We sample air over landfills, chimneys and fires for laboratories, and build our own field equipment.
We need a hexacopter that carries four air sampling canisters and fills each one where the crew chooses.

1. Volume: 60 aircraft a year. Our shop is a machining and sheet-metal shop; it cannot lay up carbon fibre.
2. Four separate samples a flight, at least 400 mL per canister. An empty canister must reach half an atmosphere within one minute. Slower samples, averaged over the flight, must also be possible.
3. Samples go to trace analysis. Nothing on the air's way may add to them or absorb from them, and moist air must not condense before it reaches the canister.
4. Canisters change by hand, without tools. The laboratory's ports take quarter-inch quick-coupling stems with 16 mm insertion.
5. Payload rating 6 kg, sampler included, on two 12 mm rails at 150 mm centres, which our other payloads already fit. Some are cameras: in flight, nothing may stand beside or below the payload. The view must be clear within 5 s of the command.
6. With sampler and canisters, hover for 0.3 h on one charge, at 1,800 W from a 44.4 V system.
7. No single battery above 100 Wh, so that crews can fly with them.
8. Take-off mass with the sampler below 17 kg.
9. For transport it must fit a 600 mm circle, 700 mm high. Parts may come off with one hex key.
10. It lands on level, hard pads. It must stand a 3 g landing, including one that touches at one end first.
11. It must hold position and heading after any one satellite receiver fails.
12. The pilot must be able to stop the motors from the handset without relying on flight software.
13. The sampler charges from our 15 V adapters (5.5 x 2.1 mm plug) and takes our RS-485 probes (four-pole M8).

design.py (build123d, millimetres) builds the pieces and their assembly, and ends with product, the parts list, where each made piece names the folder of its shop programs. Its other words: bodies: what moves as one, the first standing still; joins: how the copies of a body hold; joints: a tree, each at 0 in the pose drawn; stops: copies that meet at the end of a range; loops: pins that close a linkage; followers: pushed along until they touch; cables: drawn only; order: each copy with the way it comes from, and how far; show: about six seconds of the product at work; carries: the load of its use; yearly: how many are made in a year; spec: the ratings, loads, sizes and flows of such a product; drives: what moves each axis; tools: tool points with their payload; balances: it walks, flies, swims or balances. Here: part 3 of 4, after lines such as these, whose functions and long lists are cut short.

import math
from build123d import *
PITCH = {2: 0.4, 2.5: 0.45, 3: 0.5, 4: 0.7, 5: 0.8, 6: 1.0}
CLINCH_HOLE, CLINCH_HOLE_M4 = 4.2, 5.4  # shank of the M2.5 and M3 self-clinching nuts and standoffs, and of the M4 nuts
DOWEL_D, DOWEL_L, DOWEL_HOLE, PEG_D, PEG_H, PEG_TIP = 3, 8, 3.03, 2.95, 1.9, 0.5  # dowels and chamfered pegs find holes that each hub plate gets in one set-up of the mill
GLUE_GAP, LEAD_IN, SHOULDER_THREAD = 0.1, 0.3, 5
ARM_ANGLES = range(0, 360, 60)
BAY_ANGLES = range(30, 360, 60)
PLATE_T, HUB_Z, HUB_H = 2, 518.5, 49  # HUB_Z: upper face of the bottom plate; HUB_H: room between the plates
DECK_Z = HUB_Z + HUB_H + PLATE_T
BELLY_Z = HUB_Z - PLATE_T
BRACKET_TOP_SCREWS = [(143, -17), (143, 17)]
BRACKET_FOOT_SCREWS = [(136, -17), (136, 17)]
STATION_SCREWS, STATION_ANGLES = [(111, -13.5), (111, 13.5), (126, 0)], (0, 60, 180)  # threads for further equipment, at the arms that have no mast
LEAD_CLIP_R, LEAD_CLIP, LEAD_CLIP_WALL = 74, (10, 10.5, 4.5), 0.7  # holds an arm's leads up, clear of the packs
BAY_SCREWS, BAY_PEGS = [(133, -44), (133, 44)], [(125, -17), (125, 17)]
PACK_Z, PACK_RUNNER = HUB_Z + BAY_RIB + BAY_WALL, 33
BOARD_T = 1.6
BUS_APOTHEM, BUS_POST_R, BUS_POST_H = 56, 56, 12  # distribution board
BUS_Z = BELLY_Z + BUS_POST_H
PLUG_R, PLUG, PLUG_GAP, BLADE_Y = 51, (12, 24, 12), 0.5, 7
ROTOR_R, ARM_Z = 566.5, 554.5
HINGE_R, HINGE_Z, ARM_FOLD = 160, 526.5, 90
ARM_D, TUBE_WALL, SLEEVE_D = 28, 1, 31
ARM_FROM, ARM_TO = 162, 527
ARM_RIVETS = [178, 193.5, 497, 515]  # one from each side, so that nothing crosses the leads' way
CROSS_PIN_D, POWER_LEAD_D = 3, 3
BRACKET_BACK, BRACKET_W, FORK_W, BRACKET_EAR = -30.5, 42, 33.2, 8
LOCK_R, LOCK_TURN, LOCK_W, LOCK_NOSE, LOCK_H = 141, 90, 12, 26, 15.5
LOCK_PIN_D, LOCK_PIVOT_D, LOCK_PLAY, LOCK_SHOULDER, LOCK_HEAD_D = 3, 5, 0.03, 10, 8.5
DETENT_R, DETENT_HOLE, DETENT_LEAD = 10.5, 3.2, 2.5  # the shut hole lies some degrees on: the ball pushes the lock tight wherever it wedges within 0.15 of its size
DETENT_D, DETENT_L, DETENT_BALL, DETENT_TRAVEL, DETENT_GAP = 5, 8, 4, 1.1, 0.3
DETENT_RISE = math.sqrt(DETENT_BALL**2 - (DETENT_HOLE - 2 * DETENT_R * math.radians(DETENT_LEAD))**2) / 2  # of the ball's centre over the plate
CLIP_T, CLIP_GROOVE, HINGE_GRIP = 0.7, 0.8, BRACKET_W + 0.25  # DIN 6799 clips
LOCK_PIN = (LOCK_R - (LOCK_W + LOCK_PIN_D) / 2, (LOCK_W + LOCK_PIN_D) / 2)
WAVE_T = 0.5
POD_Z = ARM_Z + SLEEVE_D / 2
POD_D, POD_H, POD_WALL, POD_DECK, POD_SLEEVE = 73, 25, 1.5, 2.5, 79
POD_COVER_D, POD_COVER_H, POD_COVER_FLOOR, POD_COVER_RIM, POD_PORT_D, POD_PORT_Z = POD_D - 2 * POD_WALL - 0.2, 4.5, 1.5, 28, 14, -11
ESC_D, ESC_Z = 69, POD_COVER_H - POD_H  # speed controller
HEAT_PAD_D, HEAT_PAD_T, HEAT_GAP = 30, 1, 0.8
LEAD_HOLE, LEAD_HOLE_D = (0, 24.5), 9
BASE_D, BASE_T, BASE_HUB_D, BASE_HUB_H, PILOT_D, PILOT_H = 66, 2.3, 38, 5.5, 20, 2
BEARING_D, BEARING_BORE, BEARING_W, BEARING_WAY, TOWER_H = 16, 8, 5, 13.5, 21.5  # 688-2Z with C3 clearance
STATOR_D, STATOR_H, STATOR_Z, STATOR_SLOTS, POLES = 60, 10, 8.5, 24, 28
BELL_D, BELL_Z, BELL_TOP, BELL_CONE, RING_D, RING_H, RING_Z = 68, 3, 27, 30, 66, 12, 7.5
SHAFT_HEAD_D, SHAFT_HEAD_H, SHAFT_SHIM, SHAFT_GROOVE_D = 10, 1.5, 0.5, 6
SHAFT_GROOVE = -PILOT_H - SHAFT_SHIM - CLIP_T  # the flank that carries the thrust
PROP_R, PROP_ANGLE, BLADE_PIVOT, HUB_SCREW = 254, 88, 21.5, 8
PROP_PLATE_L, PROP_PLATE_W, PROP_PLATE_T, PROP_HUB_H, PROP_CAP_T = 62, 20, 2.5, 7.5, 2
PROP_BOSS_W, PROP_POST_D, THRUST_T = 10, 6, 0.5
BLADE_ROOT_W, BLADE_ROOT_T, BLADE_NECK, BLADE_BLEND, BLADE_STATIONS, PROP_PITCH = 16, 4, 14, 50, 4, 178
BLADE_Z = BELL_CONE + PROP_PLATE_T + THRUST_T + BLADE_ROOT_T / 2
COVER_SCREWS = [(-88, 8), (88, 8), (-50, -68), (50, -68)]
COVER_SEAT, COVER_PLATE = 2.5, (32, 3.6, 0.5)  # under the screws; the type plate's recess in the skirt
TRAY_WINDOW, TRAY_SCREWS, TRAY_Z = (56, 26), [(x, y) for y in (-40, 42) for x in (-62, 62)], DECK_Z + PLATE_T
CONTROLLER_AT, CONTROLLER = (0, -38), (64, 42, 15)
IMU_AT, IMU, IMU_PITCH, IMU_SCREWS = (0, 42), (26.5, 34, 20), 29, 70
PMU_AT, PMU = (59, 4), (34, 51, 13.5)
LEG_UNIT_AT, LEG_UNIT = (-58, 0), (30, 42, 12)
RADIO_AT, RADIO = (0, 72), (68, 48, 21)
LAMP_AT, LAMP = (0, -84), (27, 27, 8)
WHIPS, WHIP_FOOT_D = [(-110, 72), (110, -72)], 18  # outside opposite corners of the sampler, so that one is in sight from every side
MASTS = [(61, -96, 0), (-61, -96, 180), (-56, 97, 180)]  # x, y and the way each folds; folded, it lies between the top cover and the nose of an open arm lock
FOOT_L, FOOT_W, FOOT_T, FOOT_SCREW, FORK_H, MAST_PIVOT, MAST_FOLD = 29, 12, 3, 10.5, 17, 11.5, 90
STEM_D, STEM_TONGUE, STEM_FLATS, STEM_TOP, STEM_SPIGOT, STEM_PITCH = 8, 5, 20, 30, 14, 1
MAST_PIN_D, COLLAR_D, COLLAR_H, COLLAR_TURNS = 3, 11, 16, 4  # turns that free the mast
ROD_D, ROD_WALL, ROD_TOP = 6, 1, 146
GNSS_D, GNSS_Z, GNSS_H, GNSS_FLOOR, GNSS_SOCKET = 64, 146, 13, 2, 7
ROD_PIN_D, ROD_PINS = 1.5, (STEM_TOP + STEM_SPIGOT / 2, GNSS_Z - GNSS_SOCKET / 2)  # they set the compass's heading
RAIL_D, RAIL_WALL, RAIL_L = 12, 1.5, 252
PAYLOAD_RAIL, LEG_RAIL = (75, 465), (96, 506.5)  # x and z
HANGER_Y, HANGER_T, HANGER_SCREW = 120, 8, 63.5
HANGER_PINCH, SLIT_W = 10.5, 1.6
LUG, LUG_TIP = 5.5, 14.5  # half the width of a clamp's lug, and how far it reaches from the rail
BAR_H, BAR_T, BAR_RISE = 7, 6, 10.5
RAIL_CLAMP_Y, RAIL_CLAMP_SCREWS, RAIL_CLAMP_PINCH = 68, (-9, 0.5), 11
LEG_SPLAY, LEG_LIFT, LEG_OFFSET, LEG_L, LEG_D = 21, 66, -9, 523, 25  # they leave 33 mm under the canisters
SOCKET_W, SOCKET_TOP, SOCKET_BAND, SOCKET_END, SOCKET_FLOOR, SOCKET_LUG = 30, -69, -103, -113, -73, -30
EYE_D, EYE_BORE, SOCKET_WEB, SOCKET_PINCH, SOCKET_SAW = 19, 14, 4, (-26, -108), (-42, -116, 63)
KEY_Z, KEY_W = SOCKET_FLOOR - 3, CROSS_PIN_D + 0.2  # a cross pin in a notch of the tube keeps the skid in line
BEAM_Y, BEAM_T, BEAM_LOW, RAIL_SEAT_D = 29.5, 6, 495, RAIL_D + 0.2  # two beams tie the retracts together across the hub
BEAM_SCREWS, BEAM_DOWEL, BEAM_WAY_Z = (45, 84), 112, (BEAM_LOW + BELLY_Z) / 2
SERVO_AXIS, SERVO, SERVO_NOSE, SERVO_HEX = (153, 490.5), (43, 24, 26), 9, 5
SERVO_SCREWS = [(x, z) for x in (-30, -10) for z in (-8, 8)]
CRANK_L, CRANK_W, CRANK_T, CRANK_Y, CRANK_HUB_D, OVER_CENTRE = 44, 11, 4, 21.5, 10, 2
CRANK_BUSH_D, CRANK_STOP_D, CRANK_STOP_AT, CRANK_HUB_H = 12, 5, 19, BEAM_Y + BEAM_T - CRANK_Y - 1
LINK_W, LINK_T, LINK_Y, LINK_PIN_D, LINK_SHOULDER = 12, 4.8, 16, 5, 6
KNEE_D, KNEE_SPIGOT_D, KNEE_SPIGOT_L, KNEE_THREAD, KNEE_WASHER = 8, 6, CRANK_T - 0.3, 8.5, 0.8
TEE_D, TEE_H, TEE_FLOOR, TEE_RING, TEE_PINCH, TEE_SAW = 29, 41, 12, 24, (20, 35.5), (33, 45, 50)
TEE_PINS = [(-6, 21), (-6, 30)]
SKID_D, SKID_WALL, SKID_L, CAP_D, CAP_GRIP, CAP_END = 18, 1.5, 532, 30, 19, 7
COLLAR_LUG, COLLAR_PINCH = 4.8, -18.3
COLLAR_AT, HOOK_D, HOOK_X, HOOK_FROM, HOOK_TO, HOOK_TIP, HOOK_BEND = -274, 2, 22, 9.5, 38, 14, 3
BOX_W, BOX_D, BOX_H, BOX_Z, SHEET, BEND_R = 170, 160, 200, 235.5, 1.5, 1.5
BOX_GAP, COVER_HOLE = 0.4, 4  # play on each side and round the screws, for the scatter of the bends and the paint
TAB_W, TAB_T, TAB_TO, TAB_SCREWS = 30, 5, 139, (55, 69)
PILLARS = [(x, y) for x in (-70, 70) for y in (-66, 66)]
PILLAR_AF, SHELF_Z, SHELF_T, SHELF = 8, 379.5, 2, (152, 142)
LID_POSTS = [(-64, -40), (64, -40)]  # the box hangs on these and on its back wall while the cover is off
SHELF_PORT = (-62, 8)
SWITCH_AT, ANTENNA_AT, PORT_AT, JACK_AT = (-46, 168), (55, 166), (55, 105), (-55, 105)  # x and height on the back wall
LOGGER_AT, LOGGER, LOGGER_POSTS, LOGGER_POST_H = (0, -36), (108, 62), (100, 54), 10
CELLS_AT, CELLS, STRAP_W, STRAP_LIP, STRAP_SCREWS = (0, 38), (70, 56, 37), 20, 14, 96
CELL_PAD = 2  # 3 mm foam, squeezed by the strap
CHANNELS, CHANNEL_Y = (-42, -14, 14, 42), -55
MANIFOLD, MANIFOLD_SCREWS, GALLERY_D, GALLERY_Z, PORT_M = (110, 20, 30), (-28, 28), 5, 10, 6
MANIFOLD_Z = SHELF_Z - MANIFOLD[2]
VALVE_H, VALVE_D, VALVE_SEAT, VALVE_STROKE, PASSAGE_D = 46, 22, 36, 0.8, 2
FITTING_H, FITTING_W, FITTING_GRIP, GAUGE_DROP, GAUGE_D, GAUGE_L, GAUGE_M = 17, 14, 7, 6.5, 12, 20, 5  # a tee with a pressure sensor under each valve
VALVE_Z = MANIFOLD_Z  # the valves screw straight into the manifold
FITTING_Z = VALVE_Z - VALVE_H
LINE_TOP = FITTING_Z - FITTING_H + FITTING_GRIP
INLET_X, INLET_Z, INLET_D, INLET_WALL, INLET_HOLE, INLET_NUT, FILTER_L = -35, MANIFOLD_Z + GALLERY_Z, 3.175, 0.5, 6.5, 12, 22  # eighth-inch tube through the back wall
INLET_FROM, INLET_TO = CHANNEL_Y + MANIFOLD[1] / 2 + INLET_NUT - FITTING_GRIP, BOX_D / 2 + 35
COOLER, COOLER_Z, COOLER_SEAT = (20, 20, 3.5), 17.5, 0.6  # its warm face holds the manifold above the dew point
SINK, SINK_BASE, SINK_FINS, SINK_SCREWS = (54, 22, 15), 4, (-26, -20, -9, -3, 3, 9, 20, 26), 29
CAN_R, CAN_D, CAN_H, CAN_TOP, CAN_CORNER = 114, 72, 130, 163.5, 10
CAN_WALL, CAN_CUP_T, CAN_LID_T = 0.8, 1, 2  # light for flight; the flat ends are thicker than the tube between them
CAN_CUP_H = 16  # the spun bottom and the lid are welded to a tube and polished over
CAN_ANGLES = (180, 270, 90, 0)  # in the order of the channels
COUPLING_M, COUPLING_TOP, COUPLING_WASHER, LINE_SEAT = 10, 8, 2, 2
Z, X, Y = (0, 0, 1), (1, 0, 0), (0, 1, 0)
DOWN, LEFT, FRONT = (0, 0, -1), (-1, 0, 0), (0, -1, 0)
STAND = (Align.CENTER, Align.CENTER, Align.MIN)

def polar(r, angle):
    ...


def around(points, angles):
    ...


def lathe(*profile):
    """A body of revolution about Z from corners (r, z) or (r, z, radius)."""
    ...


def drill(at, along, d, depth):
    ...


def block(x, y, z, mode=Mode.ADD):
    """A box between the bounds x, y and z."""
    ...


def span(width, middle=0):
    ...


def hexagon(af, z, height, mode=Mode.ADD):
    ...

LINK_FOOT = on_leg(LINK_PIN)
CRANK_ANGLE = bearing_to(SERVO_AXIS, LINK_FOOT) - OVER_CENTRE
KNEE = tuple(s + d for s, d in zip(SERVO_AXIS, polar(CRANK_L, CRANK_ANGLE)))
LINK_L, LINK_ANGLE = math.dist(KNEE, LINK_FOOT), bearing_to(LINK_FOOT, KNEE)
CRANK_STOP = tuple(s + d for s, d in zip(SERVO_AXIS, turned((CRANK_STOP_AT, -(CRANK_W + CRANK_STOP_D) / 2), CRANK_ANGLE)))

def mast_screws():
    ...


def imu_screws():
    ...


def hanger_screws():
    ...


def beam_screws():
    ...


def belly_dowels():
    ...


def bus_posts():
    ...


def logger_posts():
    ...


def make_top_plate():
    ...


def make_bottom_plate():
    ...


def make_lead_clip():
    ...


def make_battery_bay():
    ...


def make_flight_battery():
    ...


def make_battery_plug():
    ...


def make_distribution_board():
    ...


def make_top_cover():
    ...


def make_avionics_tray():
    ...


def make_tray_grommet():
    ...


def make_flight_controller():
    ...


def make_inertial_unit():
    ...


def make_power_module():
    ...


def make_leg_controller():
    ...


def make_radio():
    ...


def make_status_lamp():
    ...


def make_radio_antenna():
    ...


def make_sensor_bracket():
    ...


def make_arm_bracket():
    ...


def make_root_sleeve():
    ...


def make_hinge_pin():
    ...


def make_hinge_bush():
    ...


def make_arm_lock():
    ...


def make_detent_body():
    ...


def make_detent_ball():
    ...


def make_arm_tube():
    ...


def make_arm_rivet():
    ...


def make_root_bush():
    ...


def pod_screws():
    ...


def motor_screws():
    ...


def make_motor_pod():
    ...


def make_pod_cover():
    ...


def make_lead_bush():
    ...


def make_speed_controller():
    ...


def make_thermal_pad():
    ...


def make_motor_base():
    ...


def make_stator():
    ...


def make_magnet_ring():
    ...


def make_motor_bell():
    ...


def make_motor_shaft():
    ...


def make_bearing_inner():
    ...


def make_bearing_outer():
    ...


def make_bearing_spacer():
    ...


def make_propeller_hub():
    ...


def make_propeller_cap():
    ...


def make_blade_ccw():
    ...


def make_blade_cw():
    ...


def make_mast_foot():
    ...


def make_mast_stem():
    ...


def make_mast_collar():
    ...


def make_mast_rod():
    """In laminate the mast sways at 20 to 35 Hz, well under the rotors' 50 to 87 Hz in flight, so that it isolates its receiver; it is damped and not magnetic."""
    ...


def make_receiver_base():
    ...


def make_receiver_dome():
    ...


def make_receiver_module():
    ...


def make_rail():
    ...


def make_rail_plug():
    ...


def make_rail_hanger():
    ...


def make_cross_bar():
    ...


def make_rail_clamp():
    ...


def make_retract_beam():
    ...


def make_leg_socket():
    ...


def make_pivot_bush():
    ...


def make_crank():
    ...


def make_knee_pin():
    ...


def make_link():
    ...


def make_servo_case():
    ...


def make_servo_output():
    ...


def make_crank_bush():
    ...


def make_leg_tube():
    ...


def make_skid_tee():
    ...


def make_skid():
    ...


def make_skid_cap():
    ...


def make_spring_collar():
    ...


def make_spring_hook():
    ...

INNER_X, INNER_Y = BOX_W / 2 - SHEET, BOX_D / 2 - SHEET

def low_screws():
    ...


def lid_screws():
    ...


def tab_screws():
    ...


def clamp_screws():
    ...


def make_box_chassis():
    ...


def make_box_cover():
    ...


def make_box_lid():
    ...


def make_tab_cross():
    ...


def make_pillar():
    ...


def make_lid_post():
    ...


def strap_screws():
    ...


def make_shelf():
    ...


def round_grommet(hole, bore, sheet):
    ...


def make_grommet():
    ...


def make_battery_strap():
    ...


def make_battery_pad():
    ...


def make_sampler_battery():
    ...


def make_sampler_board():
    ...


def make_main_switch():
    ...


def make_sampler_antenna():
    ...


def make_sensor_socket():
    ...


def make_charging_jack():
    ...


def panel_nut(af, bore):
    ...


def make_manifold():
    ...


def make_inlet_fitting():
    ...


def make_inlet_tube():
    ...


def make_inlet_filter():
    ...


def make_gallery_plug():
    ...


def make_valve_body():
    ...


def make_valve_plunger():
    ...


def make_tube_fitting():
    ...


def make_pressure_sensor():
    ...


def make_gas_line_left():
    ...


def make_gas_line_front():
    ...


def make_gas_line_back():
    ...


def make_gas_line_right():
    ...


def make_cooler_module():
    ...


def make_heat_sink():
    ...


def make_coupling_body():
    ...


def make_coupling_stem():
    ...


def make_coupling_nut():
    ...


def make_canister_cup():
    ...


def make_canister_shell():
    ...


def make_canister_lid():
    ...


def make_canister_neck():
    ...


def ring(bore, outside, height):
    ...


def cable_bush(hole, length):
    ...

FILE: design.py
def button_screw(m, length):
    head, high, key = {2.5: (4.7, 1.4, 1.5), 3: (5.7, 1.65, 2), 4: (7.6, 2.2, 2.5)}[m]
    with BuildPart() as screw:
        lathe((0, -length), (0.38 * m, -length), (m / 2, 0.12 * m - length), (m / 2, 0), (head / 2, 0), (head / 2, 0.15 * high), (0.42 * head, 0.55 * high), (0.23 * head, high), (0, high))
        hexagon(key, high, -0.6 * high, Mode.SUBTRACT)
    return screw.part


def cap_screw(m, length, shoulder=None):
    """A socket cap screw; shoulder is (diameter, length) under the head."""
    d, plain = shoulder or (m, 0)
    head, high, key = (d + 3, 3, 3) if shoulder else {2.5: (4.5, 2.5, 2), 3: (5.5, 3, 2.5), 4: (7, 4, 3)}[m]
    end, neck = -plain - length, [(m / 2, -plain), (d / 2, -plain)] if shoulder else []
    with BuildPart() as screw:
        lathe((0, end), (0.38 * m, end), (m / 2, end + 0.12 * m), *neck, (d / 2, 0), (head / 2, 0), (head / 2, 0.9 * high), (head / 2 - 0.1 * high, high), (0, high))
        hexagon(key, high, -0.55 * high, Mode.SUBTRACT)
    return screw.part


def make_bay_screw():
    with BuildPart() as screw:
        lathe((0, -9.5), (0.3, -9.5), (1.45, -7.2), (1.45, 0), (2.75, 0), (2.75, 1.4), (1.8, 2.4), (0, 2.4))
        for size in ((3, 0.7), (0.7, 3)):
            block(span(size[0]), span(size[1]), (1, 2.4), Mode.SUBTRACT)
    return screw.part


def dowel(d, length):
    with BuildPart() as pin:
        lathe((0, 0), (0.4 * d, 0), (d / 2, d / 10), (d / 2, length - d / 10), (0.4 * d, length), (0, length))
    return pin.part


def spring_pin(length, d=CROSS_PIN_D):
    end, taper = length / 2, 0.2 * d
    with BuildPart() as pin:
        lathe((0.3 * d, -end), (0.4 * d, -end), (d / 2, taper - end), (d / 2, end - taper), (0.4 * d, end), (0.3 * d, end))
    return pin.part


def clinch_nut(m):
    shank, body, high = (CLINCH_HOLE_M4, 7.9, 2) if m == 4 else (CLINCH_HOLE, 6.3, 1.5)
    with BuildPart() as nut:
        lathe((m / 2, -0.9), (shank / 2, -0.9), (shank / 2, 0), (body / 2, 0), (body / 2, high), (m / 2, high))
    return nut.part


def hex_nut(m, af, high, insert=0):
    with BuildPart() as nut:
        hexagon(af, 0, high)
        if insert:
            Cylinder(af / 2 - 0.15, high + insert, align=STAND)
        drill((0, 0, 0), Z, m, high + insert)
    return nut.part


def e_clip(groove, outside, mouth):
    with BuildPart() as clip:
        add(ring(groove, outside, CLIP_T))
        block((0, outside), span(mouth), (0, CLIP_T), Mode.SUBTRACT)
    return clip.part


# ---------------------------------------------------------------- places
def facing(at, along, x_dir=None):
    """A place whose z points along."""
    return Plane(at, x_dir=x_dir, z_dir=along).location


def each(frames, *places):
    return [frame * place for frame in frames for place in places]


def upright(points, z):
    return [Pos(x, y, z) for x, y in points]


def inverted(points, z):
    return [facing((x, y, z), DOWN, X) for x, y in points]


def side_on(side, point, y, along=FRONT, angle=0):
    """A place on the retract of one side, at point (x, z) and depth y, its x turned by angle."""
    c, s = polar(1, angle)
    return facing((side * point[0], y, point[1]), along, (side * c, 0, s))


def on_wall(x, y, z, out):
    """A place on the box wall at x or y, out from the wall's inner face and pointing outward."""
    way = Vector(math.copysign(1, x), 0, 0) if abs(x) > abs(y) else Vector(0, math.copysign(1, y), 0)
    return facing(Vector(x, y, BOX_Z + z) + way * out, way)


SIDES = (1, -1)
FLIP = Rot(180, 0, 0)
ARMS = [Rot(0, 0, a) for a in ARM_ANGLES]
BAYS = [Rot(0, 0, a) for a in BAY_ANGLES]
HINGES = each(ARMS, Pos(HINGE_R, 0, HINGE_Z))
PODS = each(ARMS, Pos(ROTOR_R, 0, POD_Z))
ROTORS = each(PODS, Rot(0, 0, PROP_ANGLE))
PIVOTS = each(ROTORS, *[Rot(0, 0, a) * Pos(BLADE_PIVOT, 0, 0) for a in (0, 180)])
MAST_FEET = [Location((x, y, DECK_Z), (0, 0, a)) for x, y, a in MASTS]
MAST_AXES = [Pos(x, y, DECK_Z) for x, y, _ in MASTS]  # all receivers head the same way
HALVES = [Rot(0, 0, 0), Rot(0, 0, 180)]
LEGS = each(HALVES, Pos(LEG_RAIL[0], 0, LEG_RAIL[1]) * Rot(0, -LEG_SPLAY, 0))
TEES = each(LEGS, Pos(LEG_OFFSET, 0, -LEG_L))
LEG_COLLARS = each(LEGS, Pos(LEG_OFFSET, 0, COLLAR_AT))
RAILS = [(s * x, z) for x, z in (LEG_RAIL, PAYLOAD_RAIL) for s in SIDES]
HANGERS = [Location((s * PAYLOAD_RAIL[0], y, PAYLOAD_RAIL[1]), (0, 0, 90 - 90 * s)) for s in SIDES for y in (-HANGER_Y, HANGER_Y)]
RAIL_CLAMPS = [Location((s * PAYLOAD_RAIL[0], y, PAYLOAD_RAIL[1]), (0, 0, 90 - 90 * s)) for s in SIDES for y in (-RAIL_CLAMP_Y, RAIL_CLAMP_Y)]
CANS = [Rot(0, 0, a) * Pos(CAN_R, 0, 0) for a in CAN_ANGLES]
STACKS = [Pos(x, CHANNEL_Y, 0) for x in CHANNELS]
SHELF_TOP, LOGGER_Z = SHELF_Z + SHELF_T, SHELF_Z + LOGGER_POST_H
SINK_FACE = facing((0, CHANNEL_Y + MANIFOLD[1] / 2 - COOLER_SEAT, MANIFOLD_Z + COOLER_Z), Y, X)
BEAM_OUT = BEAM_Y + BEAM_T
PAIRS = [(s, e) for s in SIDES for e in (-1, 1)]  # right and left, front and rear

if __name__ == "__main__":
    m25x6, m25x10, m25x12, m3x6, m3x8 = (button_screw(*size) for size in ((2.5, 6), (2.5, 10), (2.5, 12), (3, 6), (3, 8)))
    m3x10, m3x14, m3x16, m4x6, m4x8 = (button_screw(*size) for size in ((3, 10), (3, 14), (3, 16), (4, 6), (4, 8)))
    pinch = cap_screw(3, 10)

    def copies(piece, places):
        return [place * piece for place in places]

    assembly = Compound(children=[
        Pos(0, 0, BELLY_Z) * make_bottom_plate(),  # Bottom plate-1
        Pos(0, 0, DECK_Z - PLATE_T) * make_top_plate(),  # Top plate-1
        *copies(make_battery_bay(), each(BAYS, Pos(0, 0, HUB_Z))),  # Battery bay
        *copies(make_bay_screw(), upright(around(BAY_SCREWS, BAY_ANGLES), DECK_Z)),  # Bay screw
        *copies(make_flight_battery(), each(BAYS, Pos(0, 0, PACK_Z))),  # Flight battery
        Pos(0, 0, BUS_Z) * make_distribution_board(),  # Distribution board-1
        *copies(make_battery_plug(), each(BAYS, Pos(PLUG_R, 0, BUS_Z + BOARD_T))),  # Battery plug
        *copies(ring(3, CLINCH_HOLE, BUS_POST_H), upright(bus_posts(), BELLY_Z)),  # Hub standoff
        *copies(m3x6, upright(bus_posts(), BUS_Z + BOARD_T)),  # Distribution screw
        *copies(make_lead_clip(), each(ARMS, Pos(LEAD_CLIP_R, 0, DECK_Z - PLATE_T))),  # Lead clip
        *copies(clinch_nut(3), inverted(around(STATION_SCREWS, STATION_ANGLES), DECK_Z - PLATE_T)),  # Station nut
        *copies(m3x6, upright(around(STATION_SCREWS, STATION_ANGLES), DECK_Z)),  # Station screw
        Pos(0, 0, DECK_Z) * make_top_cover(),  # Top cover-1
        Pos(0, 0, DECK_Z) * make_avionics_tray(),  # Avionics tray-1
        Pos(0, 0, DECK_Z) * make_tray_grommet(),  # Tray grommet-1
        *copies(clinch_nut(2.5), inverted(COVER_SCREWS + TRAY_SCREWS, DECK_Z - PLATE_T) + inverted(imu_screws(), DECK_Z)),  # Plate nut
        *copies(m25x6, upright(COVER_SCREWS, DECK_Z + COVER_SEAT) + upright(TRAY_SCREWS, TRAY_Z) + upright(imu_screws(), TRAY_Z + SHEET)),  # Deck screw
        Pos(*CONTROLLER_AT, TRAY_Z) * make_flight_controller(),  # Flight controller-1
        Pos(*IMU_AT, TRAY_Z) * make_sensor_bracket(),  # Sensor bracket-1
        *copies(make_inertial_unit(), upright([(x, IMU_AT[1]) for x in span(IMU_PITCH)], TRAY_Z + SHEET)),  # Inertial unit
        Pos(*PMU_AT, TRAY_Z) * make_power_module(),  # Power module-1
        Pos(*LEG_UNIT_AT, TRAY_Z) * make_leg_controller(),  # Leg controller-1
        Pos(*RADIO_AT, BELLY_Z) * FLIP * make_radio(),  # Radio-1
        Pos(*LAMP_AT, BELLY_Z) * FLIP * make_status_lamp(),  # Status lamp-1
        *copies(make_radio_antenna(), inverted(WHIPS, BELLY_Z)),  # Radio antenna

        *copies(make_arm_bracket(), HINGES),  # Arm bracket
        *copies(m3x8, inverted(around(BRACKET_FOOT_SCREWS, ARM_ANGLES), BELLY_Z) + upright(around(BRACKET_TOP_SCREWS, ARM_ANGLES), DECK_Z)),  # Bracket screw
        *copies(make_hinge_pin(), each(HINGES, facing((0, -BRACKET_W / 2, 0), FRONT))),  # Hinge pin
        *copies(e_clip(4, 9, 3.3), each(HINGES, facing((0, HINGE_GRIP - BRACKET_W / 2 + CLIP_GROOVE - CLIP_T, 0), Y, LEFT))),  # Hinge clip
        *copies(make_arm_lock(), each(ARMS, Pos(LOCK_R, 0, DECK_Z + WAVE_T))),  # Arm lock
        *copies(make_detent_body(), each(ARMS, Pos(LOCK_R + DETENT_R, 0, DECK_Z + DETENT_GAP))),  # Detent body
        *copies(make_detent_ball(), each(ARMS, Pos(LOCK_R + DETENT_R, 0, DECK_Z + DETENT_RISE))),  # Detent ball
        *copies(ring(5.3, 10, WAVE_T), each(ARMS, Pos(LOCK_R, 0, DECK_Z))),  # Lock washer
        *copies(cap_screw(4, SHOULDER_THREAD, (LOCK_PIVOT_D, LOCK_SHOULDER)), each(ARMS, Pos(LOCK_R, 0, DECK_Z - PLATE_T + LOCK_SHOULDER))),  # Lock screw
        *copies(dowel(LOCK_PIN_D, 12), each(ARMS, Pos(*LOCK_PIN, DECK_Z - 7))),  # Lock pin
        *copies(make_root_sleeve(), HINGES),  # Root sleeve
        *copies(make_hinge_bush(), each(HINGES, facing((0, -SLEEVE_D / 2, 0), FRONT), facing((0, SLEEVE_D / 2, 0), Y))),  # Hinge bush
        *copies(make_arm_tube(), each(ARMS, facing((ARM_FROM, 0, ARM_Z), X, DOWN))),  # Arm tube
        *copies(make_arm_rivet(), each(ARMS, *[facing((r, e * SLEEVE_D / 2, ARM_Z), (0, e, 0)) for e in (-1, 1) for r in ARM_RIVETS])),  # Arm rivet
        *copies(make_motor_pod(), PODS),  # Motor pod
        *copies(make_root_bush(), each(ARMS, facing((ARM_FROM, 0, ARM_Z), X, Y))),  # Root bush
        *copies(cable_bush(POD_PORT_D, 4), each(PODS, facing((ARM_TO - ROTOR_R, 0, POD_PORT_Z), LEFT))),  # Port bush
        *copies(make_lead_bush(), each(PODS, *inverted([LEAD_HOLE], -POD_DECK))),  # Lead bush
        *copies(make_speed_controller(), each(PODS, Pos(0, 0, ESC_Z))),  # Speed controller
        *copies(make_thermal_pad(), each(PODS, Pos(0, 0, ESC_Z - HEAT_PAD_T))),  # Thermal pad
        *copies(make_pod_cover(), each(PODS, Pos(0, 0, -POD_H))),  # Pod cover
        *copies(m25x12, each(PODS, *inverted(pod_screws(), -POD_H))),  # Pod screw
        *copies(make_motor_base(), PODS),  # Motor base
        *copies(m3x8, each(PODS, *inverted(motor_screws(), -POD_DECK))),  # Motor screw
        *copies(make_stator(), each(PODS, Pos(0, 0, STATOR_Z))),  # Stator
        *copies(make_bearing_outer(), each(PODS, Pos(0, 0, -PILOT_H), Pos(0, 0, TOWER_H - BEARING_W))),  # Bearing outer ring
        *copies(make_bearing_inner(), each(PODS, Pos(0, 0, -PILOT_H), Pos(0, 0, TOWER_H - BEARING_W))),  # Bearing inner ring
        *copies(make_bearing_spacer(), each(PODS, Pos(0, 0, BEARING_W - PILOT_H))),  # Bearing spacer
        *copies(make_motor_bell(), ROTORS),  # Motor bell
        *copies(make_magnet_ring(), each(ROTORS, Pos(0, 0, RING_Z))),  # Magnet ring
        *copies(make_motor_shaft(), ROTORS),  # Motor shaft
        *copies(ring(8.1, 10.5, SHAFT_SHIM), each(ROTORS, Pos(0, 0, -PILOT_H - SHAFT_SHIM))),  # Shaft shim
        *copies(e_clip(SHAFT_GROOVE_D, 12, 5.3), each(PODS, Pos(0, 0, SHAFT_GROOVE))),  # Shaft clip
        *copies(make_propeller_hub(), each(ROTORS, Pos(0, 0, BELL_CONE))),  # Propeller hub
        *copies(ring(6.2, 14, THRUST_T), each(PIVOTS, Pos(0, 0, BELL_CONE + PROP_PLATE_T))),  # Thrust washer
        *copies(make_blade_ccw(), each([p for k, p in enumerate(PIVOTS) if k % 4 < 2], Pos(0, 0, BLADE_Z))),  # Blade CCW
        *copies(make_blade_cw(), each([p for k, p in enumerate(PIVOTS) if k % 4 > 1], Pos(0, 0, BLADE_Z))),  # Blade CW
        *copies(ring(6.4, 12, WAVE_T), each(PIVOTS, Pos(0, 0, BLADE_Z + BLADE_ROOT_T / 2))),  # Blade washer
        *copies(make_propeller_cap(), each(ROTORS, Pos(0, 0, BELL_CONE + PROP_HUB_H))),  # Propeller cap
        *copies(m3x8, each(PIVOTS, Pos(0, 0, BELL_CONE + PROP_HUB_H + PROP_CAP_T))),  # Blade screw
        *copies(m3x16, each(ROTORS, *upright([(-HUB_SCREW, 0), (HUB_SCREW, 0)], BELL_CONE + PROP_HUB_H + PROP_CAP_T))),  # Propeller screw

        *copies(make_mast_foot(), MAST_FEET),  # Mast foot
        *copies(m3x10, upright(mast_screws(), DECK_Z + FOOT_T)),  # Mast screw
        *copies(hex_nut(3, 5.5, 2.4, 1.6), inverted(mast_screws(), DECK_Z - PLATE_T)),  # Mast nut
        *copies(dowel(MAST_PIN_D, FOOT_W), each(MAST_FEET, facing((0, -FOOT_W / 2, MAST_PIVOT), Y))),  # Mast pin
        *copies(make_mast_stem(), MAST_FEET),  # Mast stem
        *copies(make_mast_collar(), each(MAST_FEET, Pos(0, 0, FORK_H))),  # Mast collar
        *copies(make_mast_rod(), each(MAST_AXES, Pos(0, 0, STEM_TOP))),  # Mast rod
        *copies(spring_pin(ROD_D, ROD_PIN_D), each(MAST_AXES, facing((0, 0, ROD_PINS[0]), Y))),  # Rod pin
        *copies(spring_pin(10, ROD_PIN_D), each(MAST_AXES, facing((0, 0, ROD_PINS[1]), Y))),  # Receiver pin
        *copies(make_receiver_base(), each(MAST_AXES, Pos(0, 0, GNSS_Z))),  # Receiver base
        *copies(make_receiver_module(), each(MAST_AXES, Pos(0, 0, GNSS_Z + GNSS_FLOOR + 2))),  # Receiver module
        *copies(make_receiver_dome(), each(MAST_AXES, Pos(0, 0, GNSS_Z + GNSS_FLOOR))),  # Receiver dome

        *copies(make_rail_hanger(), HANGERS),  # Rail hanger
        *copies(dowel(DOWEL_D, DOWEL_L), upright(belly_dowels(), HUB_Z - DOWEL_L)),  # Belly dowel
        *copies(clinch_nut(4), upright(hanger_screws(), HUB_Z)),  # Hanger nut
        *copies(button_screw(4, 10), inverted(hanger_screws(), BELLY_Z - 6)),  # Hanger foot screw
        *copies(clinch_nut(3), upright(beam_screws(), HUB_Z)),  # Belly nut
        *copies(button_screw(3, 25), inverted(beam_screws(), BEAM_LOW)),  # Belly screw
        *copies(pinch, each(HANGERS, *[facing((x - PAYLOAD_RAIL[0] + HANGER_PINCH, 0, z - PAYLOAD_RAIL[1] - LUG), DOWN) for x, z in (LEG_RAIL, PAYLOAD_RAIL)])),  # Hanger screw
        *copies(make_cross_bar(), [Pos(0, s * (HANGER_Y - (HANGER_T + BAR_T) / 2), PAYLOAD_RAIL[1] + BAR_RISE) for s in (-1, 1)]),  # Cross bar
        *copies(m3x14, [facing((s * PAYLOAD_RAIL[0], e * (HANGER_Y + HANGER_T / 2), PAYLOAD_RAIL[1] + BAR_RISE), (0, e, 0)) for e in (-1, 1) for s in SIDES]),  # Bar screw
        *copies(make_rail(), [facing((x, -RAIL_L / 2, z), Y) for x, z in RAILS]),  # Rail
        *copies(make_rail_plug(), [facing((x, e * RAIL_L / 2, z), (0, e, 0)) for e in (-1, 1) for x, z in RAILS]),  # Rail plug

        *copies(make_retract_beam(), each(HALVES, Pos(0, -BEAM_Y - BEAM_T / 2, LEG_RAIL[1]))),  # Retract beam
        *copies(cable_bush(LEAD_HOLE_D, BEAM_T), each(HALVES, facing((0, -BEAM_Y, BEAM_WAY_Z), Y))),  # Beam bush
        *copies(make_crank_bush(), [side_on(s, SERVO_AXIS, e * BEAM_Y, (0, -e, 0)) for s, e in PAIRS]),  # Crank bush
        *copies(dowel(CRANK_STOP_D, 14), [side_on(s, CRANK_STOP, e * BEAM_OUT, (0, -e, 0)) for s, e in PAIRS]),  # Crank stop
        *copies(make_servo_case(), [side_on(s, SERVO_AXIS, BEAM_OUT) for s in SIDES]),  # Servo case
        *copies(make_servo_output(), [side_on(s, SERVO_AXIS, BEAM_OUT, FRONT, CRANK_ANGLE) for s in SIDES]),  # Servo output
        *copies(m25x10, [side_on(s, (SERVO_AXIS[0] + x, SERVO_AXIS[1] + z), BEAM_Y) for s in SIDES for x, z in SERVO_SCREWS]),  # Servo screw
        *copies(make_crank(), [side_on(s, SERVO_AXIS, e * CRANK_Y, (0, e, 0), CRANK_ANGLE) for s, e in PAIRS]),  # Crank
        *copies(ring(3.2, 7, 0.5), [side_on(s, SERVO_AXIS, CRANK_Y) for s in SIDES]),  # Crank washer
        *copies(m3x8, [side_on(s, SERVO_AXIS, CRANK_Y - 0.5) for s in SIDES]),  # Crank screw
        *copies(make_knee_pin(), [side_on(s, KNEE, 0) for s in SIDES]),  # Knee pin
        *copies(ring(4.3, 9, KNEE_WASHER), [side_on(s, KNEE, e * (CRANK_Y + CRANK_T), (0, e, 0)) for s, e in PAIRS]),  # Knee washer
        *copies(m4x8, [side_on(s, KNEE, e * (CRANK_Y + CRANK_T + KNEE_WASHER), (0, e, 0)) for s, e in PAIRS]),  # Knee screw
        *copies(make_link(), [side_on(s, LINK_FOOT, e * (LINK_Y + LINK_T / 2), FRONT, LINK_ANGLE) for s, e in PAIRS]),  # Link
        *copies(cap_screw(4, SHOULDER_THREAD, (LINK_PIN_D, LINK_SHOULDER)), [side_on(s, LINK_FOOT, e * (SOCKET_W / 2 + LINK_SHOULDER), (0, e, 0)) for s, e in PAIRS]),  # Link screw
        *copies(ring(5.3, 10, 1), [side_on(s, LINK_FOOT, e * SOCKET_W / 2, (0, e, 0)) for s, e in PAIRS]),  # Link washer
        *copies(make_leg_socket(), LEGS),  # Leg socket
        *copies(make_pivot_bush(), each(LEGS, facing((0, -SOCKET_W / 2, 0), FRONT), facing((0, SOCKET_W / 2, 0), Y))),  # Pivot bush
        *copies(spring_pin(SOCKET_W), each(LEGS, facing((LEG_OFFSET, 0, KEY_Z), Y))),  # Socket pin
        *copies(cap_screw(4, 25), each(LEGS, facing((SOCKET_PINCH[0], -SOCKET_W / 2 - 1, SOCKET_PINCH[1]), FRONT))),  # Socket screw
        *copies(make_leg_tube(), each(TEES, Pos(0, 0, TEE_FLOOR))),  # Leg tube
        *copies(make_spring_collar(), LEG_COLLARS),  # Spring collar
        *copies(make_spring_hook(), LEG_COLLARS),  # Spring hook
        *copies(m25x12, each(LEG_COLLARS, facing((COLLAR_PINCH, -COLLAR_LUG, 0), FRONT))),  # Collar screw
        *copies(hex_nut(2.5, 5, 2), each(LEG_COLLARS, facing((COLLAR_PINCH, COLLAR_LUG, 0), Y, Z))),  # Collar nut
        *copies(make_skid_tee(), TEES),  # Skid tee
        *copies(pinch, each(TEES, facing((TEE_PINCH[0], -LUG, TEE_PINCH[1]), FRONT))),  # Tee screw
        *copies(spring_pin(26), each(TEES, *[facing((x, 0, z), Y) for x, z in TEE_PINS])),  # Tee pin
        *copies(spring_pin(TEE_RING), each(TEES, facing((0, 0, 0), X))),  # Skid pin
        *copies(make_skid(), each(TEES, facing((0, -SKID_L / 2, 0), Y, Z))),  # Skid
        *copies(make_skid_cap(), each(TEES, facing((0, -SKID_L / 2, 0), FRONT), facing((0, SKID_L / 2, 0), Y))),  # Skid cap

        Pos(0, 0, BOX_Z) * make_box_chassis(),  # Box chassis-1
        Pos(0, 0, BOX_Z) * make_box_cover(),  # Box cover-1
        Pos(0, 0, BOX_Z + BOX_H) * Rot(0, 180, 0) * make_box_lid(),  # Box lid-1
        *copies(clinch_nut(3), [on_wall(*p, -SHEET - BOX_GAP * (abs(p[0]) == INNER_X)) * FLIP for p in low_screws() + lid_screws()] + inverted(strap_screws(), SHELF_Z)),  # Box nut
        *copies(m3x6, [on_wall(*p, SHEET) for p in low_screws() + lid_screws()] + upright(strap_screws(), SHELF_TOP + SHEET)),  # Box screw
        *copies(make_rail_clamp(), RAIL_CLAMPS),  # Rail clamp
        *copies(m3x8, inverted(clamp_screws(), BOX_Z + BOX_H - SHEET)),  # Clamp foot screw
        *copies(pinch, each(RAIL_CLAMPS, facing((LUG, 0, RAIL_CLAMP_PINCH), X))),  # Clamp screw
        Pos(0, 0, BOX_Z - TAB_T) * make_tab_cross(),  # Tab cross-1
        *copies(m4x6, upright(tab_screws(), BOX_Z + SHEET)),  # Tab screw
        *copies(make_pillar(), upright(PILLARS, BOX_Z + SHEET)),  # Pillar
        *copies(m4x8, inverted(PILLARS, BOX_Z) + upright(PILLARS + [(x, CHANNEL_Y) for x in MANIFOLD_SCREWS], SHELF_TOP)),  # Shelf screw
        *copies(make_lid_post(), upright(LID_POSTS, SHELF_TOP)),  # Lid post
        *copies(m4x8, inverted(LID_POSTS, SHELF_Z) + upright(LID_POSTS, BOX_Z + BOX_H)),  # Post screw
        Pos(0, 0, SHELF_Z) * make_shelf(),  # Shelf-1
        *copies(make_grommet(), [Pos(0, 0, BELLY_Z), Pos(*SHELF_PORT, SHELF_Z)]),  # Grommet
        *copies(ring(3, CLINCH_HOLE, LOGGER_POST_H), each([Pos(*LOGGER_AT)], *upright(logger_posts(), SHELF_Z))),  # Board standoff
        Pos(*LOGGER_AT, LOGGER_Z) * make_sampler_board(),  # Sampler board-1
        *copies(m3x6, each([Pos(*LOGGER_AT)], *upright(logger_posts(), LOGGER_Z + BOARD_T))),  # Board screw
        Pos(*CELLS_AT, SHELF_TOP) * make_battery_pad(),  # Battery pad-1
        Pos(*CELLS_AT, SHELF_TOP + CELL_PAD) * make_sampler_battery(),  # Sampler battery-1
        Pos(*CELLS_AT, SHELF_TOP) * make_battery_strap(),  # Battery strap-1
        facing((SWITCH_AT[0], BOX_D / 2, BOX_Z + SWITCH_AT[1]), Y, X) * make_main_switch(),  # Main switch-1
        facing((ANTENNA_AT[0], BOX_D / 2, BOX_Z + ANTENNA_AT[1]), Y, X) * make_sampler_antenna(),  # Sampler antenna-1
        facing((ANTENNA_AT[0], INNER_Y, BOX_Z + ANTENNA_AT[1]), FRONT) * panel_nut(8, 6.3),  # Antenna nut-1
        facing((PORT_AT[0], BOX_D / 2, BOX_Z + PORT_AT[1]), Y) * make_sensor_socket(),  # Sensor socket-1
        facing((PORT_AT[0], INNER_Y, BOX_Z + PORT_AT[1]), FRONT) * panel_nut(10, 8),  # Socket nut-1
        facing((JACK_AT[0], BOX_D / 2, BOX_Z + JACK_AT[1]), Y) * make_charging_jack(),  # Charging jack-1

        facing((JACK_AT[0], INNER_Y, BOX_Z + JACK_AT[1]), FRONT) * panel_nut(10, 8),  # Jack nut-1

        Pos(0, CHANNEL_Y, MANIFOLD_Z) * make_manifold(),  # Manifold-1
        facing((INLET_X, CHANNEL_Y + MANIFOLD[1] / 2, INLET_Z), Y, X) * make_inlet_fitting(),  # Inlet fitting-1
        facing((INLET_X, INLET_FROM, INLET_Z), Y) * make_inlet_tube(),  # Inlet tube-1
        facing((INLET_X, INNER_Y, INLET_Z), Y) * round_grommet(INLET_HOLE, INLET_D, SHEET),  # Inlet grommet-1
        facing((INLET_X, INLET_TO - FITTING_GRIP, INLET_Z), Y, X) * make_inlet_filter(),  # Inlet filter-1
        *copies(make_gallery_plug(), [facing((s * MANIFOLD[0] / 2, CHANNEL_Y, INLET_Z), (s, 0, 0)) for s in SIDES]),  # Gallery plug
        SINK_FACE * make_cooler_module(),  # Cooler module-1
        SINK_FACE * Pos(0, 0, COOLER[2]) * make_heat_sink(),  # Heat sink-1
        *copies(m3x14, each([SINK_FACE], *upright([(x, 0) for x in span(SINK_SCREWS)], COOLER[2] + SINK_BASE))),  # Sink screw
        *copies(make_valve_body(), each(STACKS, Pos(0, 0, VALVE_Z))),  # Valve body
        *copies(make_valve_plunger(), each(STACKS, Pos(0, 0, VALVE_Z - VALVE_SEAT))),  # Valve plunger
        *copies(make_tube_fitting(), each(STACKS, Pos(0, 0, FITTING_Z))),  # Tube fitting
        *copies(make_pressure_sensor(), each(STACKS, facing((0, FITTING_W / 2, FITTING_Z - GAUGE_DROP), Y))),  # Pressure sensor
        STACKS[0] * Pos(0, 0, LINE_TOP) * make_gas_line_left(),  # Gas line left-1
        STACKS[1] * Pos(0, 0, LINE_TOP) * make_gas_line_front(),  # Gas line front-1
        STACKS[2] * Pos(0, 0, LINE_TOP) * make_gas_line_back(),  # Gas line back-1
        STACKS[3] * Pos(0, 0, LINE_TOP) * make_gas_line_right(),  # Gas line right-1
        *copies(make_coupling_body(), each(CANS, Pos(0, 0, BOX_Z))),  # Coupling body
        *copies(ring(10.5, 20, COUPLING_WASHER), each(CANS, Pos(0, 0, BOX_Z))),  # Coupling washer
        *copies(make_coupling_nut(), each(CANS, Pos(0, 0, BOX_Z + COUPLING_WASHER))),  # Coupling nut
        *copies(make_coupling_stem(), each(CANS, Pos(0, 0, BOX_Z))),  # Coupling stem
        *copies(make_canister_neck(), each(CANS, Pos(0, 0, CAN_TOP - CAN_LID_T))),  # Canister neck
        *copies(make_canister_lid(), each(CANS, Pos(0, 0, CAN_TOP - CAN_LID_T))),  # Canister lid
        *copies(make_canister_shell(), each(CANS, Pos(0, 0, CAN_TOP - CAN_H + CAN_CUP_H))),  # Canister shell
        *copies(make_canister_cup(), each(CANS, Pos(0, 0, CAN_TOP - CAN_H))),  # Canister cup
    ])

# ---------------------------------------------------------------- product
WHITE, GREY, DARK, BLACK, SILVER, BLUE = "#e4e4e6 paint", "#6c6e70 paint", "#48494b paint", "#1c1c1d paint", "#8b8e90 paint", "#2466a8 plastic"
BLACK_ANODISED, GREY_ANODISED = "#1c1c1d anodised", "#8b8e90 anodised"
WHITE_NYLON, GREY_NYLON, DARK_NYLON = "#e4e4e6 plastic", "#68696b plastic", "#48494b plastic"
ALLOY, SHEET_ALLOY = "aluminium 6061-T6", "aluminium 5052-H32"
HARD_ALLOY = "aluminium 7075-T6"
PLATE_STOCK, SKID_STOCK, TUBE_STOCK = HARD_ALLOY, HARD_ALLOY, ALLOY
ROD_STOCK = "phenolic laminate"
SIX, FOUR, THREE, TWO = range(1, 7), range(1, 5), range(1, 4), (1, 2)


def made(material, finish, *names, **more):
    return {name: {"folder": name.lower().replace(" ", "_"), "material": material, "finish": finish, **more} for name in names}


def stock(size, *names, finish="blackened steel"):
    return {name: {"bought": size, "finish": finish} for name in names}


def unit(name, material, finish, grams, *threads):
    return {"bought": name, "material": material, "finish": finish, "grams": grams, **({"threads": list(threads)} if threads else {})}


def thread(male, d, start, end, pitch=None):
    return {"male": male, "d": d, "pitch": pitch or PITCH[d], "from": list(start), "to": list(end)}


def of(name, k, per=1):
    """The copies of name that belong to set k, where each set has per of them."""
    return [f"{name}-{(k - 1) * per + i + 1}" for i in range(per)]


def every(name, count, first=1):
    return [f"{name}-{k}" for k in range(first, first + count)]


def point(frame, *at):
    return [round(v, 4) for v in (frame * Pos(*at)).position]


def way(frame, *along):
    return [round(v, 6) for v in (frame * Pos(*along)).position - frame.position]


def blades(k):
    return of("Blade CCW" if k % 2 else "Blade CW", (k + 1) // 2, 2)


COUPLING = "quick coupling 1/4 inch, stainless, shut-off stem, ball lock with release sleeve, 16 mm insertion, bulkhead body M10x1"
DETENT = "smooth spring ball plunger 5 x 8, ball 4, 1.1 travel, 10 to 18 N"
SERVO_NAME = "servo 12 V with a self-locking worm and steel spur gears, 345:1, 3 N m stall, holds 5 N m unpowered, position sensor, 5 mm hexagon output"
VALVE_NAME = "in-line solenoid valve 12 V 2 W, 10 ms, normally closed, stainless, 0.25 mm sapphire critical orifice, FKM poppet, M6 ports with an FKM face seal"
MOTOR_NAME = "frameless outrunner motor 6010, 130 rpm/V, 44.4 V 20 A"
pieces = {
    **made(PLATE_STOCK, "#58595b paint", "Top plate", "Bottom plate"),
    **made("PA6-GF30 V0", DARK_NYLON, "Battery bay"),
    **made("PA12", GREY_NYLON, "Top cover"),
    **made("PA12", "#8b8e90 plastic", "Spring collar"),
    **made("PA12", WHITE_NYLON, "Arm lock", "Receiver base", "Receiver dome"),
    **made("PA6-GF30", "#cfcfd1 plastic", "Blade CCW", "Blade CW"),
    **made("FR4", "green", "Distribution board", "Speed controller", "Sampler board"),
    **made(ALLOY, WHITE, "Arm bracket", "Root sleeve", "Motor pod", "Pod cover", "Motor bell", "Propeller hub", "Propeller cap", "Mast foot", "Rail hanger", "Cross bar"),
    **made(HARD_ALLOY, WHITE, "Mast stem", threads=[thread(True, STEM_D, (0, 0, STEM_TOP), (0, 0, FORK_H - 1), STEM_PITCH)]),
    **made(ALLOY, WHITE, "Mast collar", threads=[thread(False, STEM_D, (0, 0, 0), (0, 0, COLLAR_H), STEM_PITCH)]),
    **made(ALLOY, BLACK_ANODISED, "Motor base", "Rail clamp", "Pillar", "Lid post", "Heat sink"),
    **made(ALLOY, BLACK_ANODISED, "Tab cross", threads=[thread(False, COUPLING_M, (x, y, 0), (x, y, TAB_T), 1) for x, y in around([(CAN_R, 0)], CAN_ANGLES)]),
    **made(ALLOY, "aluminium", "Bearing spacer"),
    **made(ALLOY, DARK, "Retract beam", "Leg socket", "Link"),
    **made(HARD_ALLOY, DARK, "Crank"),
    **made(ALLOY, SILVER, "Skid tee"),
    **made(ALLOY, GREY_ANODISED, "Manifold"),
    **made(TUBE_STOCK, GREY, "Arm tube"),
    **made(TUBE_STOCK, BLACK_ANODISED, "Leg tube", "Rail"),
    **made(SKID_STOCK, BLACK_ANODISED, "Skid"),
    **made(ROD_STOCK, WHITE, "Mast rod"),
    **made(SHEET_ALLOY, BLACK, "Box chassis", "Box cover", "Box lid", "Shelf", "Battery strap", "Sensor bracket", "Avionics tray"),
    **made("stainless steel 420", "stainless steel", "Motor shaft", "Hinge pin", "Knee pin"),
    **made("stainless steel 304", "stainless steel", "Spring hook"),
    **made("stainless steel 316", "polished stainless steel", "Canister cup", "Canister shell", "Canister lid", "Canister neck"),
    **made("stainless steel 316", "stainless steel", "Gas line left", "Gas line front", "Gas line back", "Gas line right", "Inlet tube"),
    **made("acetal (POM)", "black plastic", "Pivot bush"),
    **made("rubber NBR", "#3c3c3c rubber", "Skid cap"),
    **stock("ISO7380 M2.5x6", "Deck screw"), **stock("ISO7380 M2.5x10", "Servo screw"), **stock("ISO7380 M2.5x12", "Pod screw", "Collar screw"),
    **stock("ISO7380 M3x6", "Distribution screw", "Box screw", "Board screw", "Station screw"), **stock("ISO7380 M3x25", "Belly screw"), **stock("ISO7380 M4x10", "Hanger foot screw"),
    **stock("ISO7380 M3x8", "Bracket screw", "Motor screw", "Crank screw", "Clamp foot screw"),
    **stock("ISO7380 M3x8", "Blade screw", finish="stainless steel"), **stock("ISO7380 M3x16", "Propeller screw", finish="stainless steel"),
    **stock("ISO7380 M3x10", "Mast screw", finish="stainless steel"), **stock("ISO7380 M3x14", "Bar screw", "Sink screw", finish="stainless steel"),
    **stock("ISO7380 M4x6", "Tab screw"), **stock("ISO7380 M4x8", "Shelf screw", "Post screw", "Knee screw"),  # screws in metal are set with thread-locker
    **stock("ISO4762 M3x10", "Hanger screw", "Tee screw", "Clamp screw"), **stock("ISO4762 M4x25", "Socket screw"), **stock("TAPPING 2.9x9.5", "Bay screw"),
    **stock("ISO10511 M3", "Mast nut", finish="stainless steel"), **stock("ISO4032 M2.5", "Collar nut", finish="stainless steel"),
    **stock("CLINCH M2.5", "Plate nut", finish="stainless steel"), **stock("CLINCH M3", "Box nut", "Belly nut", "Station nut", finish="stainless steel"),  # hardened grade, for 7075
    **stock("CLINCH M4", "Hanger nut", finish="stainless steel"), **stock("JACK 5.5x2.1", "Charging jack", finish="nickel"),
    **stock("STANDOFF M3x12", "Hub standoff", finish="stainless steel"), **stock("STANDOFF M3x10", "Board standoff", finish="stainless steel"),
    **stock("ISO2338 3x12", "Mast pin", finish="stainless steel"), **stock("ISO2338 3x8", "Belly dowel", finish="stainless steel"),
    **stock("ISO2338 5x14", "Crank stop", finish="stainless steel"), **stock("DIN6799 4", "Hinge clip"), **stock("DIN6799 6", "Shaft clip"),
    **stock("ISO7089 M3", "Crank washer", finish="stainless steel"), **stock("ISO7089 M4", "Knee washer", finish="stainless steel"),
    **stock("NYLON M5", "Link washer", finish="black plastic"), **stock("NYLON M10", "Coupling washer", finish="white plastic"),
    **stock("BEARING 688", "Bearing outer ring", "Bearing inner ring", finish="steel"), **stock("SWITCH rocker", "Main switch", finish="black plastic"),
    "Lock washer": unit("light wave washer 5.3x10, 1.2 free, 20 N at 0.5", "stainless spring steel 301", "blackened steel", 0.1),
    "Detent body": unit(DETENT, "stainless steel 303", "stainless steel", 0.6),
    "Detent ball": unit(DETENT, "stainless steel 420", "stainless steel", 0.3),
    "Blade washer": unit("light wave washer 6.4x12, 1.3 free, 60 N at 0.5", "stainless spring steel 301", "blackened steel", 0.1),
    "Shaft shim": unit("shim ring 8x10.5x0.5", "spring steel", "steel", 0.1),  # picked in steps of 0.05 to take up the end play
    "Lead bush": unit("silicone wire seal for a 9 mm hole and three 2 mm leads", "silicone", "black rubber", 0.4),
    "Lead clip": unit("self-adhesive flat cable clip 10 x 10.5", "PA6", "black plastic", 0.2),
    "Beam bush": unit("nylon cable bush for a 9 mm hole, 6 long", "PA6", "black plastic", 0.2),
    "Port bush": unit("nylon cable bush for a 14 mm hole", "PA6", "black plastic", 0.3),
    "Root bush": unit("slit strain-relief grommet for an 18 mm hole and an 8 x 3 flat bundle", "silicone", "black rubber", 1.8),
    "Arm rivet": {**unit("closed-end blind rivet ISO 15973 3.2x8, aluminium, white head", "aluminium", WHITE, 0.25), "set": True},
    "Socket pin": unit("spring pin ISO 8752 3x30", "spring steel", "blackened steel", 1),
    "Tee pin": unit("spring pin ISO 8752 3x26", "spring steel", "blackened steel", 0.9),
    "Skid pin": unit("spring pin ISO 8752 3x24", "spring steel", "blackened steel", 0.8),
    "Rod pin": unit("stainless spring pin ISO 8752 1.5x6", "stainless spring steel 301", "stainless steel", 0.05),
    "Receiver pin": unit("stainless spring pin ISO 8752 1.5x10", "stainless spring steel 301", "stainless steel", 0.1),
    "Lock pin": unit("hardened dowel pin ISO 8734 3x12", "stainless steel 420", "stainless steel", 0.7),
    **{name: unit(f"shoulder screw 5x{length} M4, hardened stainless", "stainless steel 420", finish, 3, thread(True, 4, (0, 0, -length), (0, 0, -length - SHOULDER_THREAD)))
       for name, length, finish in (("Lock screw", LOCK_SHOULDER, "stainless steel"), ("Link screw", LINK_SHOULDER, "blackened steel"))},
    "Hinge bush": unit("flanged polymer plain bearing 6x8x6", "acetal (POM)", "black plastic", 0.3),
    "Crank bush": unit("flanged polymer plain bearing 10x12x6", "acetal (POM)", "black plastic", 0.4),
    "Thrust washer": unit("PTFE thrust washer 6.2x14x0.5", "PTFE", "black plastic", 0.1),
    "Rail plug": unit("ribbed tube plug for 12 x 1.5 tube", "LDPE", "#58595b plastic", 0.7),  # its ribs are drawn as a plain shank
    "Thermal pad": unit("self-adhesive thermal gap pad 30 x 1", "silicone", "grey rubber", 2),
    "Grommet": unit("cable grommet 18 x 2", "rubber EPDM", "black rubber", 1),
    "Inlet grommet": unit("grommet 6.5 x 1.5 with a 3.2 bore", "silicone", "black rubber", 0.4),
    "Tray grommet": unit("oval cable grommet 56 x 26 x 2", "rubber EPDM", "black rubber", 2.5),
    "Battery pad": unit("self-adhesive EPDM foam pad 60 x 46 x 3", "foam", "black rubber", 1),  # drawn as it sits, squeezed by a third
    "Stator": unit(MOTOR_NAME, "electrical steel", "copper", 118),
    "Magnet ring": unit(MOTOR_NAME, "steel", "steel", 40),
    "Flight battery": unit("smart LiPo pack 22.2 V 4.5 Ah with protection, balancer, thermistor, soft-start switch and isolated CAN port", "ABS", "#19191a plastic", 595),
    "Battery plug": unit("right-angle blade connector, 2 poles 60 A and 3 data contacts", "PBT", "black plastic", 7),
    "Flight controller": unit("flight controller with inertial unit and barometer, 9 V 5 W", "aluminium", "black paint", 66),
    "Inertial unit": unit("inertial measuring unit, CAN bus, 9 V 1 W", "aluminium", "black paint", 40),
    "Power module": unit("power module 12S to 12 V 5 A, 12 V 1 A and 9 V 2 A, each with its own converter and fuse", "aluminium", "black paint", 45),
    "Leg controller": unit("two-channel servo controller 12 V", "ABS", "black plastic", 18),
    "Radio": unit("2.4 GHz control and data radio with two latching motor-stop contacts, 12 V 7 W", "aluminium", "black paint", 70),
    "Radio antenna": unit("2.4 GHz stub antenna with adhesive foot", "ABS", "black plastic", 6),
    "Status lamp": unit("status LED module 5 V 1 W", "PC", "clear", 15),
    "Receiver module": unit("GNSS receiver and compass module with patch antenna, 5 V", "FR4", "green", 22),
    "Servo case": unit(SERVO_NAME, "aluminium", DARK, 80, *[thread(False, 2.5, (x, y, 0), (x, y, -6)) for x, y in SERVO_SCREWS]),
    "Servo output": unit(SERVO_NAME, "steel", "steel", 5, thread(False, 3, (0, 0, BEAM_OUT - CRANK_Y - 0.2), (0, 0, BEAM_OUT - CRANK_Y - 9))),
    "Sampler battery": unit("lithium-ion pack 3S2P 18650, 11.1 V 5.2 Ah, with protection, balancer, thermistor and built-in 1 A CC/CV charger", "PVC", "blue plastic", 295),
    "Sampler antenna": unit("LoRa whip antenna on an SMA bulkhead jack", "brass", "black plastic", 14, thread(True, 6.3, (0, 0, 0), (0, 0, -8), 0.7)),
    "Antenna nut": unit("SMA panel nut 1/4-36", "brass", "brass", 0.5, thread(False, 6.3, (0, 0, 0), (0, 0, 2), 0.7)),
    "Sensor socket": unit("M8 panel socket, 4 poles", "brass", "nickel", 6, thread(True, 8, (0, 0, 0), (0, 0, -8), 0.5)),
    "Socket nut": unit("panel nut M8x0.5", "brass", "nickel", 0.6, thread(False, 8, (0, 0, 0), (0, 0, 2), 0.5)),
    "Jack nut": unit("panel nut M8x1", "brass", "nickel", 0.6, thread(False, 8, (0, 0, 0), (0, 0, 2), 1)),
    "Inlet filter": unit("inlet filter with a 2 micron stainless frit, compression end for 1/8 inch tube", "stainless steel 316", "stainless steel", 9),
    "Inlet fitting": unit("compression fitting for 1/8 inch tube, M6 with an FKM face seal", "stainless steel 316", "stainless steel", 8, thread(True, PORT_M, (0, 0, 0), (0, 0, -5))),
    "Gallery plug": unit("screw plug M6 with an FKM face seal", "stainless steel 316", "stainless steel", 3, thread(True, PORT_M, (0, 0, 0), (0, 0, -6))),
    "Cooler module": unit("thermoelectric module 20 x 20, 12 V 8 W", "ceramic", "white plastic", 6),
    "Valve body": unit(VALVE_NAME, "stainless steel 316", "#7d8420 plastic", 72,
                       thread(True, PORT_M, (0, 0, 0), (0, 0, 5)), thread(False, PORT_M, (0, 0, -VALVE_H), (0, 0, 6 - VALVE_H))),
    "Valve plunger": unit(VALVE_NAME, "stainless steel 430", "stainless steel", 6),
    "Tube fitting": unit("swivel tee, M6 with an FKM face seal, M5 branch, compression end for 1/16 inch tube", "stainless steel 316", "stainless steel", 16,
                         thread(True, PORT_M, (0, 0, 0), (0, 0, 5)), thread(False, GAUGE_M, (0, FITTING_W / 2, -GAUGE_DROP), (0, FITTING_W / 2 - 5, -GAUGE_DROP))),
    "Pressure sensor": unit("absolute pressure sensor 0 to 1.6 bar, 3.3 V, 0.2 to 2 V out, M5 with an FKM face seal", "stainless steel 316", "stainless steel", 11,
                            thread(True, GAUGE_M, (0, 0, 0), (0, 0, -4))),
    "Coupling body": unit(COUPLING, "stainless steel 316", BLUE, 26, thread(True, COUPLING_M, (0, 0, -TAB_T), (0, 0, COUPLING_TOP), 1)),
    "Coupling stem": unit(COUPLING, "stainless steel 316", BLUE, 26),
    "Coupling nut": unit("compression nut M10x1 for 1/16 inch tube", "stainless steel 316", BLUE, 10, thread(False, COUPLING_M, (0, 0, 0), (0, 0, COUPLING_TOP - 1), 1)),
}

bodies, joints, stops, loops, followers, drives, joins = {"frame": ["Bottom plate-1"]}, [], [], [], [], [], []


def joint(name, kind, on, at, axis, copies, **more):
    bodies[name] = copies
    joints.append({"name": name, "type": kind, "on": on, "moves": name, "at": at, "axis": axis, **more})


def stop(name, between, *values):
    stops.extend({"joint": name, "at": value, "between": between} for value in values)


def join(how, one, *others):
    joins.extend([one, other, how] for other in others)
